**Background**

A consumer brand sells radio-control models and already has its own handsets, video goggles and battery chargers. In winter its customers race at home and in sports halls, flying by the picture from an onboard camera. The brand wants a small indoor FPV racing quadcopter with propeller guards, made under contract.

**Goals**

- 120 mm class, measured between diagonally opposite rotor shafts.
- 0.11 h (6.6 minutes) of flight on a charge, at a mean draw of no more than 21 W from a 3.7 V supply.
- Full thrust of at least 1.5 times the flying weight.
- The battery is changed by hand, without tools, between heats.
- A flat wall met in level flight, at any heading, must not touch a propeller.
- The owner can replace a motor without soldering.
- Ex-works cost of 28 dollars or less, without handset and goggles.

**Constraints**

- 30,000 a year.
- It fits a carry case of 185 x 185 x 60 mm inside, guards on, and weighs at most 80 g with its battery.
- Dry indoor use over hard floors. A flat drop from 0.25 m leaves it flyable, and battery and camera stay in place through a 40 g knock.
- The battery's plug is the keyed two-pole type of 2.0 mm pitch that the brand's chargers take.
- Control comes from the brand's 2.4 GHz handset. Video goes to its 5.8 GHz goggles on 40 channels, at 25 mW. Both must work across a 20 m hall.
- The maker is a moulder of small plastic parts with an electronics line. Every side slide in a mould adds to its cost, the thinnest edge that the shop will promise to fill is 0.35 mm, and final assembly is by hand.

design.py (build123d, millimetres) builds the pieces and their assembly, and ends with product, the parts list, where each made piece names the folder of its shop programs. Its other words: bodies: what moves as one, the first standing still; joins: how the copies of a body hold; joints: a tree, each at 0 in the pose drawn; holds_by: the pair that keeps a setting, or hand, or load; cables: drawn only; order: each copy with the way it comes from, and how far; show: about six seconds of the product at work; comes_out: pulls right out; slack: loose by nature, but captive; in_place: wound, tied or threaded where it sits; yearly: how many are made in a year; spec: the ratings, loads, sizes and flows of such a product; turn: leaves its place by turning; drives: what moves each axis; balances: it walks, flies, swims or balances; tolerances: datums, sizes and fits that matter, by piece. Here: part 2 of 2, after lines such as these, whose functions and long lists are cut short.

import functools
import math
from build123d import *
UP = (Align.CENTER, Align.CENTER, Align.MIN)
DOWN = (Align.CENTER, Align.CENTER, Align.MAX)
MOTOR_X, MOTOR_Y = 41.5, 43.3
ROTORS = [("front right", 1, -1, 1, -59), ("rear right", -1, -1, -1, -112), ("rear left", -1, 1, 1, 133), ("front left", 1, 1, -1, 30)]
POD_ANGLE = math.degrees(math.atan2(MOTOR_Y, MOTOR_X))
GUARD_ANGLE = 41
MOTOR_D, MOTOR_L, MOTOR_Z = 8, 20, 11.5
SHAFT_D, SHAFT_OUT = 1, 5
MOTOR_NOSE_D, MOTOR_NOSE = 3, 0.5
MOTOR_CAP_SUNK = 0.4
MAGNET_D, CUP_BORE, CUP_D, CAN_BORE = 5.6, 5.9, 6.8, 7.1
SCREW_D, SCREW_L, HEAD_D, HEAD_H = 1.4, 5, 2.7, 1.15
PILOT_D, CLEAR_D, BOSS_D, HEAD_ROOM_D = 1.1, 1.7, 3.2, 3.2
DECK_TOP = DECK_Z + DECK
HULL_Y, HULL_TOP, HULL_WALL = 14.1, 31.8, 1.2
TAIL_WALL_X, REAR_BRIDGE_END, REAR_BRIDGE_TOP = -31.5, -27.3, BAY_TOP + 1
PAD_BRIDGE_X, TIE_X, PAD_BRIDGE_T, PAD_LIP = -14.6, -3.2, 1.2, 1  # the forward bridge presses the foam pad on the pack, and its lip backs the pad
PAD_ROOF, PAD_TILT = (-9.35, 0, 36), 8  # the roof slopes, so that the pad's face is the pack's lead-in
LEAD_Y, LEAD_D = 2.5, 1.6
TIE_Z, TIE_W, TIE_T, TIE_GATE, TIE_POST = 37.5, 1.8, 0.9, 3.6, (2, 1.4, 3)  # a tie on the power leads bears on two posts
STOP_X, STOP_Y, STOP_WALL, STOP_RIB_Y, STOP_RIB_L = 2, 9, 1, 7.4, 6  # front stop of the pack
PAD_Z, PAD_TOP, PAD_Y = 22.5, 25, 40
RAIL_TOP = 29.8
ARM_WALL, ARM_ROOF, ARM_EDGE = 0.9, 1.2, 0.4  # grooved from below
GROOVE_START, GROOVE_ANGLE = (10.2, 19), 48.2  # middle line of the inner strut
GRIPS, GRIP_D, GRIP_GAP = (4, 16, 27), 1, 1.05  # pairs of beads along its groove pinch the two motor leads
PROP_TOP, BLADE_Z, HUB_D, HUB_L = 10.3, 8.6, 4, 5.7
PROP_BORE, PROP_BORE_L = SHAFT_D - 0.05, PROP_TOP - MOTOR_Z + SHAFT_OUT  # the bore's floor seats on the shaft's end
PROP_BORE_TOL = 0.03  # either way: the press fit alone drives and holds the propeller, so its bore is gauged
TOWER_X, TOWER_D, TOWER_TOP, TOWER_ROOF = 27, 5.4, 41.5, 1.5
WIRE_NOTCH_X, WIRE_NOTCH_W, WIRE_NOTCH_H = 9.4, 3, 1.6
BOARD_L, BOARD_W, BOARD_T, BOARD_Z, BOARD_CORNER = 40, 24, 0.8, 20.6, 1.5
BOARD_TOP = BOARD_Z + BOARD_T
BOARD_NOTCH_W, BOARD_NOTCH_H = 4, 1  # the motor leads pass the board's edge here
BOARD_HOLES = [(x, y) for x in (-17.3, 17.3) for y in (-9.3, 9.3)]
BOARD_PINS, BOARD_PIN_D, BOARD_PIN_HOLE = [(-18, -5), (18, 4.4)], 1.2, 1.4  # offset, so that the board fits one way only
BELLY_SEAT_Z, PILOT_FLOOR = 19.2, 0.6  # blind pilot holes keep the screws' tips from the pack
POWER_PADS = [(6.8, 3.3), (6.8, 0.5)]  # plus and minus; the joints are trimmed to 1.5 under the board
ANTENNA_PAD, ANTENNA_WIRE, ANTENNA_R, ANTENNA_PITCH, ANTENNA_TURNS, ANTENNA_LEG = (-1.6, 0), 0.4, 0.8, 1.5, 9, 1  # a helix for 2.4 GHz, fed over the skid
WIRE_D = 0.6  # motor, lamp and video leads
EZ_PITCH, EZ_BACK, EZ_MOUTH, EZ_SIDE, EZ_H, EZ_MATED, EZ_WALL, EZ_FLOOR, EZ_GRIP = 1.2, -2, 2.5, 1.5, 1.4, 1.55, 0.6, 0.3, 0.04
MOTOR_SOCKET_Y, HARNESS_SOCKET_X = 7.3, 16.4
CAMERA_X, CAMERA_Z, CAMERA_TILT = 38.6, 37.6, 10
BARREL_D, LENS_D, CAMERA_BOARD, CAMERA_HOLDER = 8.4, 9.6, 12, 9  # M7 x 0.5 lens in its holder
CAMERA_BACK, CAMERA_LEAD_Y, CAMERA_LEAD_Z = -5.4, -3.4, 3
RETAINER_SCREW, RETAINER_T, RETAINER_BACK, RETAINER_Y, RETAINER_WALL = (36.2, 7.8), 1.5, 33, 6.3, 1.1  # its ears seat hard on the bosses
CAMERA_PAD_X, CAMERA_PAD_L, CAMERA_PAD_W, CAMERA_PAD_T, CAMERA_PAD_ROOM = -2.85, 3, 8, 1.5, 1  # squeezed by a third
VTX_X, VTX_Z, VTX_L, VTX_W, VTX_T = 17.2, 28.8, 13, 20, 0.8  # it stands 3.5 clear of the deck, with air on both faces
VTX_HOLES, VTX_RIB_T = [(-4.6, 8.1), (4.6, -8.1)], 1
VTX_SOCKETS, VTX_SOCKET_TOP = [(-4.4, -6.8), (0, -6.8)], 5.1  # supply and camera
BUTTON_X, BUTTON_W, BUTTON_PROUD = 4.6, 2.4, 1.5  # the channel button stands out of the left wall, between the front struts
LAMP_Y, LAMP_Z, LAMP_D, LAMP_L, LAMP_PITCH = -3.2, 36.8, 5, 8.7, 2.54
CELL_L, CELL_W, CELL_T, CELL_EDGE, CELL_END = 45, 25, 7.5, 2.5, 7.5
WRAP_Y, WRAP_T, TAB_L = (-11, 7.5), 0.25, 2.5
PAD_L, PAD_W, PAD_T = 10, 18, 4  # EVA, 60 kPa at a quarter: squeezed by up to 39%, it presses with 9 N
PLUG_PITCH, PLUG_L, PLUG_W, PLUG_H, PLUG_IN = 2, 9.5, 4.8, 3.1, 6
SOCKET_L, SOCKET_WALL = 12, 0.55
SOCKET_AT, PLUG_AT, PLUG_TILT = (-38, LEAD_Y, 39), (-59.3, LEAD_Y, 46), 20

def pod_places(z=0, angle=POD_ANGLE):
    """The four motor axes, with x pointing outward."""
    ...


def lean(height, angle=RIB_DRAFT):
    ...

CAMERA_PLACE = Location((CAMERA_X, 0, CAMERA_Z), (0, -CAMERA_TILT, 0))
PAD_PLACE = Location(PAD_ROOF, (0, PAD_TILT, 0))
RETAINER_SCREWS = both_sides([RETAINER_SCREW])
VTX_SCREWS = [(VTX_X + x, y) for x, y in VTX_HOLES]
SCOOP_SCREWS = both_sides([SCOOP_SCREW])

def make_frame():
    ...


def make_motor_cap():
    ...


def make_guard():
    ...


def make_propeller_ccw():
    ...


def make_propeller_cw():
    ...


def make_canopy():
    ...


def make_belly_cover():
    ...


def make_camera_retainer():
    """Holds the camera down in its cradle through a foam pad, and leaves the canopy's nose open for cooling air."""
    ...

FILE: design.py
# ---------------------------------------------------------------- board and foam

def make_flight_board():
    """Controller, gyro, receiver, four motor switches, current sense and the switched video supply."""
    with BuildPart() as board:
        with BuildSketch():
            RectangleRounded(BOARD_L, BOARD_W, BOARD_CORNER)
            with GridLocations(2 * WIRE_NOTCH_X, BOARD_W, 2, 2):
                SlotOverall(BOARD_NOTCH_W, 2 * BOARD_NOTCH_H, mode=Mode.SUBTRACT)
            with Locations(*BOARD_HOLES):
                Circle(CLEAR_D / 2, mode=Mode.SUBTRACT)
            with Locations(*BOARD_PINS):
                Circle(BOARD_PIN_HOLE / 2, mode=Mode.SUBTRACT)
        extrude(amount=BOARD_T)
    return board.part


def make_battery_pad():
    """Self-adhesive foam, squeezed between the forward bridge and the pack."""
    with BuildPart() as pad:
        with BuildSketch():
            RectangleRounded(PAD_L, PAD_W, 0.8)
        extrude(amount=PAD_T)
    return pad.part


def make_camera_pad():
    """Self-adhesive foam, squeezed between the retainer and the lens holder."""
    with BuildPart() as pad:
        with BuildSketch():
            RectangleRounded(CAMERA_PAD_L, CAMERA_PAD_W, 0.6)
        extrude(amount=CAMERA_PAD_T)
    return pad.part


# ---------------------------------------------------------------- bought parts

def make_motor_can():
    """Can, magnet, two sintered bushes and brush cap; the shaft leaves downward from z = 0."""
    r, bush = MOTOR_D / 2, SHAFT_D / 2 + 0.03
    with BuildPart() as can:
        with BuildSketch(Plane.XZ) as side:
            Polygon((bush, -MOTOR_NOSE), (MOTOR_NOSE_D / 2, -MOTOR_NOSE), (MOTOR_NOSE_D / 2, 0), (r, 0), (r, MOTOR_L), (r - 0.5, MOTOR_L), (r - 0.5, MOTOR_L - MOTOR_CAP_SUNK),
                    (0, MOTOR_L - MOTOR_CAP_SUNK), (0, 18.6), (1.2, 18.6), (1.2, 17), (CAN_BORE / 2, 17), (CAN_BORE / 2, 0.6), (1.5, 0.6), (1.5, 1.6), (MAGNET_D / 2, 1.6),
                    (MAGNET_D / 2, 14.6), (bush, 14.6), (bush, 12.6), (0.9, 12.6), (0.9, 1.5), (bush, 1.5), align=None)
            fillet([v for v in side.vertices() if v.X == r and v.Y == 0], 0.4)
        revolve(axis=Axis.Z)
    return can.part


def make_motor_rotor():
    """Shaft, commutator plate and self-supporting copper cup."""
    r = SHAFT_D / 2
    with BuildPart() as rotor:
        with BuildSketch(Plane.XZ):
            Polygon((0, -SHAFT_OUT), (r - 0.1, -SHAFT_OUT), (r, 0.1 - SHAFT_OUT), (r, 14.7), (1, 14.7), (1, 15.2), (CUP_BORE / 2, 15.2), (CUP_BORE / 2, 1.4), (CUP_D / 2, 1.4),
                    (CUP_D / 2, 16.2), (0.8, 16.2), (0.8, 18.5), (0, 18.5), align=None)
        revolve(axis=Axis.Z)
    return rotor.part


def make_screw():
    with BuildPart() as screw:
        with BuildSketch(Plane.XZ):
            Polygon((0, -SCREW_L), (0.15, -SCREW_L), (SCREW_D / 2, 0.8 * SCREW_D - SCREW_L), (SCREW_D / 2, 0), (HEAD_D / 2, 0), (HEAD_D / 2, 0.65), (0.95, HEAD_H), (0, HEAD_H), align=None)
        revolve(axis=Axis.Z)
        with Locations((0, 0, HEAD_H)):
            Box(1.5, 0.35, 0.6, align=DOWN, mode=Mode.SUBTRACT)
            Box(0.35, 1.5, 0.6, align=DOWN, mode=Mode.SUBTRACT)
    return screw.part


def make_camera():
    """Sensor board with the potted exit of its lead, lens holder and lens, looking along x."""
    with BuildPart() as camera:
        with BuildSketch(Plane.YZ.offset(CAMERA_BACK)):
            RectangleRounded(CAMERA_BOARD - 2, CAMERA_BOARD, 1)
        extrude(amount=0.8)
        with BuildSketch(Plane.YZ.offset(CAMERA_BACK + 0.8)):
            RectangleRounded(CAMERA_HOLDER, CAMERA_HOLDER, 0.8)
        extrude(amount=2.8)
        with BuildSketch(Plane.XY):
            with BuildLine():
                Polyline((6.6, 0), (-2, 0), (-2, BARREL_D / 2), (2.4, BARREL_D / 2), (2.4, 3.5), (3.2, 3.5), (3.2, LENS_D / 2), (6, LENS_D / 2), (6.5, LENS_D / 2 - 0.5), (6.5, 3.2), (6, 2.6))
                RadiusArc((6, 2.6), (6.6, 0), 6)
            make_face()
        revolve(axis=Axis.X)
        with Locations((CAMERA_BACK - 1, CAMERA_LEAD_Y, CAMERA_LEAD_Z)):
            Box(2, 3, 5)
    return camera.part


def make_video_transmitter():
    """Board with two screw holes, shield can, sleeve antenna, two JST SH sockets with their plugs, and a channel button at its left edge."""
    with BuildPart() as unit:
        with BuildSketch():
            RectangleRounded(VTX_L, VTX_W, 0.8)
            with Locations(*VTX_HOLES):
                Circle(CLEAR_D / 2, mode=Mode.SUBTRACT)
        extrude(amount=VTX_T)
        with Locations((0, 1, VTX_T)):
            Box(VTX_L - 2, 9, 1.8, align=UP)
        with Locations(*VTX_SOCKETS):
            Box(3, 5, VTX_SOCKET_TOP, align=UP)
        with Locations((0, 7.8)):
            Cylinder(0.5, 17, align=UP)
            Cylinder(1.2, 4.5, align=UP)
        with Locations((BUTTON_X, VTX_W / 2, VTX_T)):
            Box(3.6, 3, 1.6, align=(Align.CENTER, Align.MAX, Align.MIN))
            with Locations((0, 0, 0.2)):
                Box(BUTTON_W, HULL_Y + BUTTON_PROUD - VTX_W / 2, 1.2, align=(Align.CENTER, Align.MIN, Align.MIN))
    return unit.part


def make_receiver_antenna():
    """A stiff helix on a short leg, which hangs from the board into the skid."""
    height = ANTENNA_PITCH * ANTENNA_TURNS
    with BuildPart() as antenna:
        with BuildLine() as coil:
            Helix(ANTENNA_PITCH, height, ANTENNA_R, center=(-ANTENNA_R, 0, -ANTENNA_LEG - height))
        with BuildSketch(Plane(coil.line @ 0, z_dir=coil.line % 0)):
            Circle(ANTENNA_WIRE / 2)
        sweep(path=coil.line, is_frenet=True)
        Cylinder(ANTENNA_WIRE / 2 + 0.05, ANTENNA_LEG + ANTENNA_WIRE, align=DOWN)
    return antenna.part


def ez_width(poles):
    return (poles - 1) * EZ_PITCH + 2 * EZ_SIDE


def ez_plug(poles, slim=0):
    """A flat plug that is pushed down into its socket; the leads leave along +x through a narrow nose, which keys it. Without contacts."""
    width = ez_width(poles) - 2 * EZ_WALL - slim
    with BuildPart() as plug:
        with BuildSketch(Plane.XY.offset(EZ_FLOOR)):
            with Locations(((EZ_BACK + EZ_MOUTH) / 2, 0)):
                Rectangle(EZ_MOUTH - EZ_BACK - 2 * EZ_WALL, width)
            with Locations((EZ_MOUTH - EZ_WALL, 0)):
                Rectangle(2 * EZ_WALL, width - 0.8)
        extrude(amount=EZ_MATED - EZ_FLOOR)
    return plug.part


def ez_socket(poles):
    """A surface-mount socket that grips its plug by friction. Without contacts."""
    with BuildPart() as socket:
        with Locations(((EZ_BACK + EZ_MOUTH) / 2, 0)):
            Box(EZ_MOUTH - EZ_BACK, ez_width(poles), EZ_H, align=UP)
        add(ez_plug(poles, EZ_GRIP), mode=Mode.SUBTRACT)
    return socket.part


def make_motor_socket():
    return ez_socket(2)


def make_motor_plug():
    return ez_plug(2)


def make_harness_socket():
    return ez_socket(4)


def make_harness_plug():
    return ez_plug(4)


def make_tail_lamp():
    """5 mm LED, pointing to -x from the back of its flange."""
    with BuildPart() as lamp:
        with BuildSketch(Plane.XY):
            with BuildLine():
                r = LAMP_D / 2
                Polyline((-LAMP_L, 0), (0, 0), (0, r + 0.4), (-1, r + 0.4), (-1, r), (r - LAMP_L, r))
                RadiusArc((r - LAMP_L, r), (-LAMP_L, 0), -r)
            make_face()
        revolve(axis=Axis.X)
        with Locations((1.5, 0, LAMP_PITCH / 2), (1.5, 0, -LAMP_PITCH / 2)):
            Box(3, 0.5, 0.5)
    return lamp.part


def make_cable_tie():
    """Drawn tight round the two power leads, with its tail cut off."""
    with BuildPart() as tie:
        with BuildSketch(Plane.YZ):
            SlotOverall(2 * (LEAD_D + TIE_T) + 0.1, LEAD_D + 2 * TIE_T)
            SlotOverall(2 * LEAD_D + 0.1, LEAD_D, mode=Mode.SUBTRACT)
        extrude(amount=TIE_W)
        with Locations((TIE_W / 2, 0, LEAD_D / 2 + TIE_T)):
            Box(TIE_W + 1.6, 3.2, 2.4, align=UP)
    return tie.part


def battery_end(grow=0):
    """Side outline of the pack's lead end, behind the cell."""
    with BuildSketch(Plane.XZ) as end:
        Polygon((CELL_END - CELL_L, WRAP_T - grow), (CELL_END - CELL_L, CELL_T - WRAP_T + grow), (WRAP_T - CELL_L - grow, CELL_T - 0.5 + grow), (WRAP_T - CELL_L - grow, 1.2 - grow), align=None)
        fillet(end.vertices().group_by(Axis.X)[0], 2.2 + grow)
    return end.sketch


def make_battery_cell():
    """The wrapped pouch cell; its front face lies at x = 0, and the wrap runs round the lead end to a pull tab."""
    with BuildPart() as cell:
        with BuildSketch(Plane.YZ):
            with Locations((0, CELL_T / 2)):
                RectangleRounded(CELL_W, CELL_T, CELL_EDGE)
        extrude(amount=CELL_END - CELL_L)
        fillet(cell.faces().sort_by(Axis.X)[-1].edges(), 1)
        with Locations((0, WRAP_Y[1], 0)):
            add(extrude(battery_end(WRAP_T) - battery_end(), WRAP_Y[1] - WRAP_Y[0], dir=(0, -1, 0), mode=Mode.PRIVATE))
        with Locations((0.1 - CELL_L - TAB_L / 2, sum(WRAP_Y) / 2, CELL_T / 2)):
            Box(TAB_L, WRAP_Y[1] - WRAP_Y[0], 2 * WRAP_T)
    return cell.part


def make_battery_board():
    """The cell's tabs, protection board and thermistor under polyimide tape."""
    with BuildPart() as board:
        extrude(battery_end(), CELL_W / 2 - 0.1, both=True)
        fillet([e for f in board.faces().filter_by(Axis.Y) for e in f.edges() if e.center().X < CELL_END - CELL_L - 0.1], 1.2)
    return board.part


def make_battery_plug():
    """The leads enter at x = 0; a rib on top keys it."""
    with BuildPart() as plug:
        with Locations((PLUG_L / 2, 0, 0)):
            Box(PLUG_L, PLUG_W, PLUG_H)
        chamfer(plug.faces().sort_by(Axis.X)[-1].edges(), 0.3)
        with Locations(((PLUG_L - PLUG_IN) / 2, 0, 0)):
            Box(PLUG_L - PLUG_IN, PLUG_W + 2 * SOCKET_WALL, PLUG_H + 2 * SOCKET_WALL)
        with Locations((PLUG_L - PLUG_IN / 2 - 0.3, 0, PLUG_H / 2)):
            Box(PLUG_IN - 0.6, 1, SOCKET_WALL, align=UP)
        with Locations((PLUG_L, PLUG_PITCH / 2, 0), (PLUG_L, -PLUG_PITCH / 2, 0)):
            Box(9, 0.9, 0.9, mode=Mode.SUBTRACT)
    return plug.part


def make_power_socket():
    """The leads enter at x = 0, and the mouth opens to -x."""
    with BuildPart() as socket:
        with Locations((-SOCKET_L / 2, 0, 0)):
            Box(SOCKET_L, PLUG_W - 0.2, PLUG_H - 0.4)
        with Locations(((PLUG_IN + 1) / 2 - SOCKET_L, 0, 0)):
            Box(PLUG_IN + 1, PLUG_W + 2 * SOCKET_WALL + 0.1, PLUG_H + 2 * SOCKET_WALL + 0.1)
        with Locations((PLUG_IN / 2 - SOCKET_L, 0, 0)):
            Box(PLUG_IN, PLUG_W + 0.1, PLUG_H + 0.1, mode=Mode.SUBTRACT)
            Box(PLUG_IN, 1.2, PLUG_H, align=UP, mode=Mode.SUBTRACT)
        with Locations(*[(PLUG_IN - SOCKET_L - 2, side * PLUG_PITCH / 2, 0) for side in (1, -1)]):
            Box(4, 0.6, 0.6)
    return socket.part


PACK_PLACE = Location((STOP_X, 0, DECK_TOP))
PLUG_PLACE = Location(PLUG_AT, (0, -PLUG_TILT, 0))
PROP_PLACES = [Location((sx * MOTOR_X, sy * MOTOR_Y, 0), (0, 0, angle)) for _, sx, sy, _, angle in ROTORS]
MOTOR_SOCKETS = [Location((sx * WIRE_NOTCH_X, sy * MOTOR_SOCKET_Y, BOARD_Z), (0, 0, sy * 90)) * Rotation(180, 0, 0) for _, sx, sy, _, _ in ROTORS]
HARNESS_SOCKET = Location((HARNESS_SOCKET_X, 0, BOARD_Z), (180, 0, 0))
PLUGGED_Z = BOARD_Z - (EZ_FLOOR + EZ_MATED) / 2


# ---------------------------------------------------------------- leads

def lead(d, colour, *stations, bodies=None):
    return {"d": d, "finish": f"{colour} silicone", "through": [[(bodies or {}).get(k, "airframe"), [round(v, 2) for v in at], [round(v, 2) for v in way]] for k, (at, way) in enumerate(stations)]}


def motor_lead(sx, sy, pole, colour):
    """From the brush cap down the hood, round the sleeve, through the three grips of the inner strut's groove, into the belly and round the board's edge to its plug."""
    way = -sx * sy * (1 - 2 * pole)
    side, turn = 0.35 * way, Rotation(0, 0, POD_ANGLE)
    pod = lambda at, heading: (Vector(MOTOR_X, MOTOR_Y) + (turn * Pos(at)).position, (turn * Pos(heading)).position)
    groove, down = Location(GROOVE_START, (0, 0, GROOVE_ANGLE)), -5 + side
    inward = (groove * Pos(-1, 0, 0.07)).position - groove.position
    x, bend, mouth = WIRE_NOTCH_X + way * EZ_PITCH / 2, 3 * WIRE_D, MOTOR_SOCKET_Y + EZ_MOUTH
    stations = [pod((0.5, -2 * side, MOTOR_Z + MOTOR_L - MOTOR_CAP_SUNK), (-0.2, 0, 1)), pod((-2.2, -1.2 * side, 33), (-1, 0, 0)), pod((down, -side, 30.2), (0, 0, -1)),
                pod((down, -side, 25.5), (0, 0, -1)), pod((down - 0.1, 2.4 - side, 23), (0, 1, 0)), pod((down, 4.1, 23), (0, 1, 0)), pod((-7.8, 6.9 - side, 23.1), (-1, 0, 0)),
                *[((groove * Pos(along, -way * GRIP_GAP / 4, 25.2 - 0.07 * along)).position, inward) for along in reversed(GRIPS)],
                ((x, 16, 24), (0, -1, -0.3)), ((x, mouth + 2 * bend, PLUGGED_Z + 2 * bend), (0, -1, -0.1)), ((x, mouth + bend, PLUGGED_Z + bend), (0, 0, -1)), ((x, mouth, PLUGGED_Z), (0, -1, 0))]
    flip = lambda v: tuple(a * b for a, b in zip(v, (sx, sy, 1)))
    return lead(WIRE_D, colour, *[(flip(at), flip(heading)) for at, heading in stations])


def over_pad_bridge(x, y, d):
    """A station of a lead that lies on the forward bridge."""
    return (x, y, PAD_ROOF[2] + PAD_BRIDGE_T + lean(PAD_ROOF[0] - x, PAD_TILT) + d / 2 + 0.15), (1, 0, -lean(1, PAD_TILT))


def power_lead(pole, colour):
    """From the socket through the tail wall, over the pack, through the tie and down through the deck."""
    side, (x, y) = 1 - 2 * pole, POWER_PADS[pole]
    paired, bend = LEAD_Y + side * (LEAD_D + 0.1) / 2, 6.5
    return lead(LEAD_D, colour, ((SOCKET_AT[0], LEAD_Y + side * PLUG_PITCH / 2, SOCKET_AT[2]), (1, 0, -0.1 - 0.3 * pole)),
                ((TAIL_WALL_X + 0.5, LEAD_Y, REAR_BRIDGE_TOP + LEAD_D / 2 + 0.1 + (1 - pole) * (LEAD_D + 0.05)), (1, 0, 0)), over_pad_bridge(PAD_BRIDGE_X, paired, LEAD_D),
                ((TIE_X + TIE_W / 2, paired, TIE_Z), (1, 0, 0)), ((x - bend, paired, TIE_Z), (1, 0, 0)), ((x, y, TIE_Z - bend), (0, 0, -1)), ((x, y, BOARD_TOP), (0, 0, -1)))


def harness_lead(pin, y):
    """The stations that lamp and video leads share: from behind the transmitter forward under it, down through the deck and round the board's nose to their plug."""
    row, mouth, bend = (1.5 - pin) * EZ_PITCH, HARNESS_SOCKET_X + EZ_MOUTH, 2.1
    x, z = VTX_X - VTX_L / 2 - 1.5, DECK_TOP + 0.8
    return [((x, y, z + bend), (0, 0, -1)), ((x + bend, y, z), (1, 0, 0)), ((mouth, row, z), (1, 0, 0)), ((mouth + bend, row, z - bend), (0, 0, -1)),
            ((mouth + bend, row, PLUGGED_Z + bend), (0, 0, -1)), ((mouth, row, PLUGGED_Z), (-1, 0, 0))]


def lamp_lead(pole, colour):
    y = LAMP_Y + (0.5 - pole) * EZ_PITCH
    return lead(WIRE_D, colour, ((TAIL_WALL_X + 3, LAMP_Y, LAMP_Z + (0.5 - pole) * LAMP_PITCH), (1, 0, 0)), over_pad_bridge(PAD_BRIDGE_X, y, WIRE_D), over_pad_bridge(STOP_X, y, WIRE_D),
                *harness_lead(pole, y))


def video_supply_lead(pole, colour):
    (u, v), top = VTX_SOCKETS[0], VTX_Z + VTX_SOCKET_TOP
    start, shared = Vector(VTX_X + u, v + 0.5 - pole, top), harness_lead(2 + pole, LAMP_Y - (1.5 + pole) * EZ_PITCH)
    gap = Vector(*shared[0][0][:2], top) - start
    return lead(WIRE_D, colour, (start, (0, 0, 1)), (start + gap / 2 + Vector(0, 0, gap.length / 2), gap), (start + gap, (0, 0, -1)), *shared)


def camera_lead(pin, colour):
    u, v = VTX_SOCKETS[1]
    end = (CAMERA_PLACE * Pos(CAMERA_BACK - 2, CAMERA_LEAD_Y - 0.3, CAMERA_LEAD_Z - pin)).position
    return lead(WIRE_D, colour, ((VTX_X + u, v + pin, VTX_Z + VTX_SOCKET_TOP), (0, 0, 1)), ((VTX_X + u + 5, v + 1 + pin / 2, end.Z - 0.8), (1, 0.3, 0.2)), (end, (1, 0.1, 0.18)))


def battery_lead(pole, colour):
    """From the pack's lead end in a loop up to its plug."""
    side = 1 - 2 * pole
    end = (PLUG_PLACE * Pos(0, side * PLUG_PITCH / 2, 0)).position
    y, inside = CELL_W / 2 - 2 - 2 * pole, 1.4 * pole
    return lead(LEAD_D, colour, ((STOP_X - CELL_L + WRAP_T, y, DECK_TOP + 3 + inside), (-1, 0, 0)), ((-55, y - 2.3, 30.6 + inside), (-1, -0.3, 0.5)),
                ((-63 + inside, y - 5.5, 39.6), (-0.1, -0.25, 1)), (end, (1, 0, 0.6 + 0.4 * pole)), bodies={0: "pack", 1: "pack", 2: "plug", 3: "plug"})


if __name__ == "__main__":
    can, rotor, screw = make_motor_can(), make_motor_rotor(), make_screw()
    assembly = Compound(children=[
        Location((0, 0, 0)) * make_frame(),  # Frame-1
        Location((0, 0, 0)) * make_canopy(),  # Canopy-1
        Location((0, 0, 0)) * make_belly_cover(),  # Belly cover-1
        Location((0, 0, 0)) * make_camera_retainer(),  # Camera retainer-1
        *[place * make_motor_cap() for place in pod_places(PAD_TOP)],  # Motor cap
        *[place * make_guard() for place in pod_places(0, GUARD_ANGLE)],  # Guard
        *[place * can for place in pod_places(MOTOR_Z)],  # Motor can
        *[place * rotor for place in pod_places(MOTOR_Z)],  # Motor rotor
        PROP_PLACES[0] * make_propeller_ccw(),  # Front propeller CCW-1
        PROP_PLACES[1] * make_propeller_cw(),  # Rear propeller CW-1
        PROP_PLACES[2] * make_propeller_ccw(),  # Rear propeller CCW-1
        PROP_PLACES[3] * make_propeller_cw(),  # Front propeller CW-1
        Location((0, 0, BOARD_Z)) * make_flight_board(),  # Flight board-1
        Location((*ANTENNA_PAD, BOARD_Z), (0, 0, 180)) * make_receiver_antenna(),  # Receiver antenna-1
        *[place * make_motor_socket() for place in MOTOR_SOCKETS],  # Motor socket
        *[place * make_motor_plug() for place in MOTOR_SOCKETS],  # Motor plug
        HARNESS_SOCKET * make_harness_socket(),  # Harness socket-1
        HARNESS_SOCKET * make_harness_plug(),  # Harness plug-1
        CAMERA_PLACE * make_camera(),  # Camera-1
        CAMERA_PLACE * Location((CAMERA_PAD_X, 0, CAMERA_HOLDER / 2 + CAMERA_PAD_ROOM - CAMERA_PAD_T)) * make_camera_pad(),  # Camera pad-1
        Location((VTX_X, 0, VTX_Z)) * make_video_transmitter(),  # Video transmitter-1
        Location((TAIL_WALL_X, LAMP_Y, LAMP_Z)) * make_tail_lamp(),  # Tail lamp-1
        PAD_PLACE * Location((0, 0, -PAD_T)) * make_battery_pad(),  # Battery pad-1
        PACK_PLACE * make_battery_cell(),  # Battery cell-1
        PACK_PLACE * make_battery_board(),  # Battery protection board-1
        PLUG_PLACE * make_battery_plug(),  # Battery plug-1
        Location(SOCKET_AT) * make_power_socket(),  # Power socket-1
        Location((TIE_X, LEAD_Y, TIE_Z)) * make_cable_tie(),  # Cable tie-1
        *[Location((x, y, BELLY_SEAT_Z), (180, 0, 0)) * screw for x, y in BOARD_HOLES],  # Screw
        *[Location((x, y, CAMERA_Z + RETAINER_T)) * screw for x, y in RETAINER_SCREWS],  # Screw
        *[Location((x, y, RAIL_TOP - ARM_ROOF), (180, 0, 0)) * screw for x, y in SCOOP_SCREWS],  # Screw
        Location((TOWER_X, 0, TOWER_TOP - TOWER_ROOF), (180, 0, 0)) * screw,  # Screw
        *[Location((x, y, VTX_Z + VTX_T)) * screw for x, y in VTX_SCREWS],  # Screw
    ])

MOTOR = "brushed coreless drone motor 8020, 8 x 20 mm, 1 mm shaft, 3.7 V, 1.8 A, 45000 rpm, two of each hand"
# The protection board is the fuse: it cuts a short circuit, and by its own thermistor a hot cell
PACK = "lithium polymer flight pack 752545, 3.7 V, 0.65 Ah, 25 C, with protection, thermistor and plug"
FOUR = (1, 2, 3, 4)
SOCKETS, PLUGS = ([*[f"Motor {kind}-{k}" for k in FOUR], f"Harness {kind}-1"] for kind in ("socket", "plug"))
PROPELLERS = ["Front propeller CCW-1", "Rear propeller CW-1", "Rear propeller CCW-1", "Front propeller CW-1"]
product = {
    "name": "Indoor FPV racing quadcopter",
    "yearly": 30000,
    "pieces": {
        "Frame": {"folder": "frame", "material": "PA6-GF30", "finish": "#1b1d1c plastic"},
        # The canopy's roof is pad-printed in white: "Spinning blades cut. Keep fingers, face and hair away."
        "Canopy": {"folder": "canopy", "material": "ABS", "finish": "#5cb450 plastic"},
        "Belly cover": {"folder": "belly_cover", "material": "ABS", "finish": "#1b1d1c plastic"},
        "Camera retainer": {"folder": "camera_retainer", "material": "ABS", "finish": "#1b1d1c plastic"},
        "Motor cap": {"folder": "motor_cap", "material": "PA6", "finish": "#141615 plastic"},
        "Guard": {"folder": "guard", "material": "PA6", "finish": "#8cc24f plastic"},
        "Front propeller CCW": {"folder": "propeller_ccw", "material": "PA6", "finish": "#222422 plastic"},
        "Front propeller CW": {"folder": "propeller_cw", "material": "PA6", "finish": "#222422 plastic"},
        "Rear propeller CCW": {"folder": "propeller_ccw", "material": "PA6", "finish": "#ecece4 plastic"},
        "Rear propeller CW": {"folder": "propeller_cw", "material": "PA6", "finish": "#ecece4 plastic"},
        "Flight board": {"folder": "flight_board", "material": "FR4", "finish": "green"},
        "Battery pad": {"folder": "battery_pad", "material": "foam", "finish": "black foam"},
        "Camera pad": {"folder": "camera_pad", "material": "foam", "finish": "black foam"},
        "Motor can": {"bought": MOTOR, "material": "steel, nickel plated", "finish": "nickel", "grams": 4.2},
        "Motor rotor": {"bought": MOTOR, "material": "stainless steel shaft, copper winding", "finish": "steel", "grams": 0.8},
        "Camera": {"bought": "FPV camera module 600 TVL, M7 lens, 3.6 to 5.5 V, 0.5 W", "material": "plastic, glass, circuit board", "finish": "black plastic", "grams": 2.5},

        "Video transmitter": {"bought": "video transmitter module 5.8 GHz, 25 mW, 40 channels, 5 V, 1.1 W, wire antenna", "material": "circuit board", "finish": "#1f4f8a plastic", "grams": 2},
        "Tail lamp": {"bought": "red LED 5 mm, diffused, 2 V, 10 mA", "material": "epoxy", "finish": "#b3242c plastic", "grams": 0.25},
        "Battery cell": {"bought": PACK, "material": "foil pouch, lithium polymer", "finish": "#6aa63c plastic", "grams": 14.8},
        "Battery protection board": {"bought": PACK, "material": "circuit board under polyimide tape", "finish": "#a5762a plastic", "grams": 1.1},
        "Battery plug": {"bought": PACK, "material": "nylon", "finish": "#e4e2d4 plastic", "grams": 0.4},
        "Power socket": {"bought": "battery socket Molex 51006 style, 2 poles, 2.0 mm pitch, on 22 AWG silicone leads", "material": "nylon", "finish": "#e4e2d4 plastic", "grams": 0.9},
        "Motor socket": {"bought": "board socket Molex Pico-EZmate 78171-0002, 2 poles, 3 A", "material": "nylon, tinned contacts", "finish": "black plastic", "grams": 0.03},
        "Motor plug": {"bought": "plug Molex Pico-EZmate 78172-0002, 2 poles, 3 A, crimped on the motor's leads", "material": "nylon", "finish": "#e4e2d4 plastic", "grams": 0.02},
        "Harness socket": {"bought": "board socket Molex Pico-EZmate 78171-0004, 4 poles, 2 A", "material": "nylon, tinned contacts", "finish": "black plastic", "grams": 0.05},
        "Harness plug": {"bought": "plug Molex Pico-EZmate 78172-0004, 4 poles, 2 A, crimped on the leads of lamp and video supply", "material": "nylon", "finish": "#e4e2d4 plastic", "grams": 0.04},
        "Receiver antenna": {"bought": "helical wire antenna 2.4 GHz, 2 x 15 mm", "material": "phosphor bronze", "finish": "brass", "grams": 0.05},
        "Cable tie": {"bought": "cable tie 1.8 x 71 mm", "material": "nylon", "finish": "black plastic", "grams": 0.05},
        "Screw": {"bought": "TAPPING 1.4x5"},
    },
    "bodies": {"airframe": ["Frame-1"], **{f"{name} rotor": [f"Motor rotor-{k}", PROPELLERS[k - 1]] for k, (name, *_) in enumerate(ROTORS, 1)},
               "pack": ["Battery cell-1", "Battery protection board-1"], "plug": ["Battery plug-1"]},
    # The guards also sit tight on the sleeves' tapers, and the two pads hold by their own adhesive
    "joins": [*[[f"Motor can-{k}", "Frame-1", "press"] for k in FOUR], *[[f"Motor cap-{k}", "Frame-1", "snap"] for k in FOUR],
              *[[f"Guard-{k}", "Frame-1", "snap"] for k in FOUR], *[[PROPELLERS[k - 1], f"Motor rotor-{k}", "press"] for k in FOUR],
              ["Battery pad-1", "Frame-1", "glue"], ["Camera pad-1", "Camera retainer-1", "glue"], ["Tail lamp-1", "Frame-1", "glue"],
              *[[copy, "Flight board-1", "solder"] for copy in (*SOCKETS, "Receiver antenna-1")], *[[plug, socket, "press"] for plug, socket in zip(PLUGS, SOCKETS)]],
    "joints": [*[{"name": name, "type": "hinge", "on": "airframe", "moves": f"{name} rotor", "at": [sx * MOTOR_X, sy * MOTOR_Y, MOTOR_Z], "axis": [0, 0, hand]} for name, sx, sy, hand, _ in ROTORS],
               {"name": "pack", "type": "slide", "on": "airframe", "moves": "pack", "at": [STOP_X, 0, DECK_TOP + CELL_T / 2], "axis": [-1, 0, 0], "range": [0, 38], "comes_out": True,
                "holds_by": ["Battery pad-1", "Battery cell-1"]},
               {"name": "plug", "type": "turn-slide", "on": "pack", "moves": "plug", "at": [-79.7, LEAD_Y, 45.9], "axis": [1, 0, 0], "about": [0, 1, 0],
                "range": {"slide": [0, 7], "turn": [0, PLUG_TILT]}, "holds_by": "hand", "slack": True}],
    # rated and peak in N m: 0.79 mN m/A at 1.8 A, and at the 4 A of spinning up; 30,000 rpm with the propeller
    "drives": [{"joint": name, "by": [f"Motor can-{k}", f"Motor rotor-{k}"], "rated": 0.0013, "peak": 0.003, "speed": 180000, "brake": False} for k, (name, *_) in enumerate(ROTORS, 1)],
    "balances": True,
    # Rails: VBAT 3.7 V from the pack, 8 A at full throttle, through plug, socket, the 22 AWG power lead, J1 and shunt R16.
    #   +3V0 from regulator U4, 40 mA, for controller U1, gyro U2, receiver U3 and current amplifier U6. +5V from step-up U5, up to 0.55 A, for the video.
    # Motors, 1.8 A each: front right Q1 and J2, rear right Q2 and J3, rear left Q3 and J4, front left Q4 and J5, each by its pair along the inner strut and its keyed plug.
    # Transmitter: +5V from J6, switched by Q5. Camera: +5V, ground and video by the three-wire lead from the transmitter. Tail lamp: U1 through R15 and J6. Antenna: J7.
    # No brakes or encoders. The plug is the disconnect, and the gate pull-downs keep the motors off while the controller starts.
    # The firmware holds the pack's current to 8 A, and stops the motors when the link is lost or when they draw 2.5 A more than their duty asks for 0.3 s (a blocked rotor takes 5.4 A).
    # While the mean draw since take-off is above 17.5 W, it lowers the throttle limit to 1.5 times the weight, about 3.2 V on the motors.
    # After a minute with the rotors at rest it switches the video off until a stick moves, since the transmitter then has little cooling air.
    # The motors hang shaft down, so the clockwise type, with red and blue leads, turns anticlockwise from above.
    "cables": [*[motor_lead(sx, sy, pole, colour) for _, sx, sy, hand, _ in ROTORS for pole, colour in enumerate(("red", "blue") if hand > 0 else ("white", "black"))],
               *[way(pole, colour) for way in (battery_lead, power_lead, lamp_lead, video_supply_lead) for pole, colour in enumerate(("red", "black"))],
               *[camera_lead(pin, colour) for pin, colour in ((-1, "red"), (0, "black"), (1, "yellow"))]],
    # Only the power lead and the antenna are soldered by hand, on the bench; the lead's socket then goes up through the deck ahead of the board.
    # Each motor's plug goes down through its pod before the can, and the harness plug down through the deck. All five are pushed home from below once the board is on its pins.
    "order": [
        {"put": ["Frame-1"]},
        *[{"put": [f"Motor can-{k}", f"Motor rotor-{k}"], "from": [0, 0, 1], "travel": 25} for k in FOUR],
        {"put": [f"Motor cap-{k}" for k in FOUR], "from": [0, 0, 1], "travel": 15},
        {"put": ["Battery pad-1"], "from": [0, 0, -1], "travel": 15},
        {"put": ["Tail lamp-1"], "from": [-1, 0, 0], "travel": 10},
        {"group": "board", "steps": [{"put": ["Flight board-1"]}, {"put": SOCKETS, "from": [0, 0, -1], "travel": 5}, {"put": ["Receiver antenna-1"], "from": [0, 0, -1], "travel": 5}]},
        {"put": ["@board"], "from": [0, 0, -1], "travel": 15},
        {"put": PLUGS, "from": [0, 0, -1], "travel": 2},
        {"put": ["Belly cover-1"], "from": [0, 0, -1], "travel": 25},
        {"put": [f"Screw-{k}" for k in FOUR], "from": [0, 0, -1], "travel": 10},
        {"put": ["Power socket-1"], "from": [0, 0, 1], "travel": 10},
        {"put": ["Cable tie-1"], "in_place": "tied"},
        {"put": ["Video transmitter-1"], "from": [0, 0, 1], "travel": 20},
        {"put": ["Screw-10", "Screw-11"], "from": [0, 0, 1], "travel": 20},
        {"put": ["Camera-1"], "from": [0, 0, 1], "travel": 15},
        {"group": "retainer", "steps": [{"put": ["Camera retainer-1"]}, {"put": ["Camera pad-1"], "from": [0, 0, -1], "travel": 8}]},
        {"put": ["@retainer"], "from": [0, 0, 1], "travel": 12},
        {"put": ["Screw-5", "Screw-6"], "from": [0, 0, 1], "travel": 12},
        {"put": ["Canopy-1"], "from": [0, 0, 1], "travel": 25},
        {"put": ["Screw-7", "Screw-8", "Screw-9"], "from": [0, 0, -1], "travel": 25},
        {"put": [f"Guard-{k}" for k in FOUR], "from": [0, 0, -1], "travel": 20},
        {"put": PROPELLERS, "from": [0, 0, -1], "travel": 12},
        {"put": ["Battery cell-1", "Battery protection board-1", "Battery plug-1"], "from": [-1, 0, 0], "travel": 45},
    ],
    "show": [{"move": {"plug.turn": PLUG_TILT}, "seconds": 0.6}, {"move": {"plug.slide": 7}, "seconds": 0.4}, {"light": True, "seconds": 0.4},
             {"move": {name: 360 for name, *_ in ROTORS}, "seconds": 1.4, "steady": True}, {"move": {name: 3600 for name, *_ in ROTORS}, "seconds": 3.2, "steady": True}],
    "tolerances": {copy.removesuffix("-1"): {"features": [{"at": [0, 0, PROP_TOP - PROP_BORE_L / 2], "d": PROP_BORE, "size": [-PROP_BORE_TOL, PROP_BORE_TOL]}]} for copy in PROPELLERS},
    "spec": {"grams": 68, "size": [165, 165, 52], "volts": 3.7, "watts": 17.5, "run_hours": 0.11},  # mean draw in flight
}
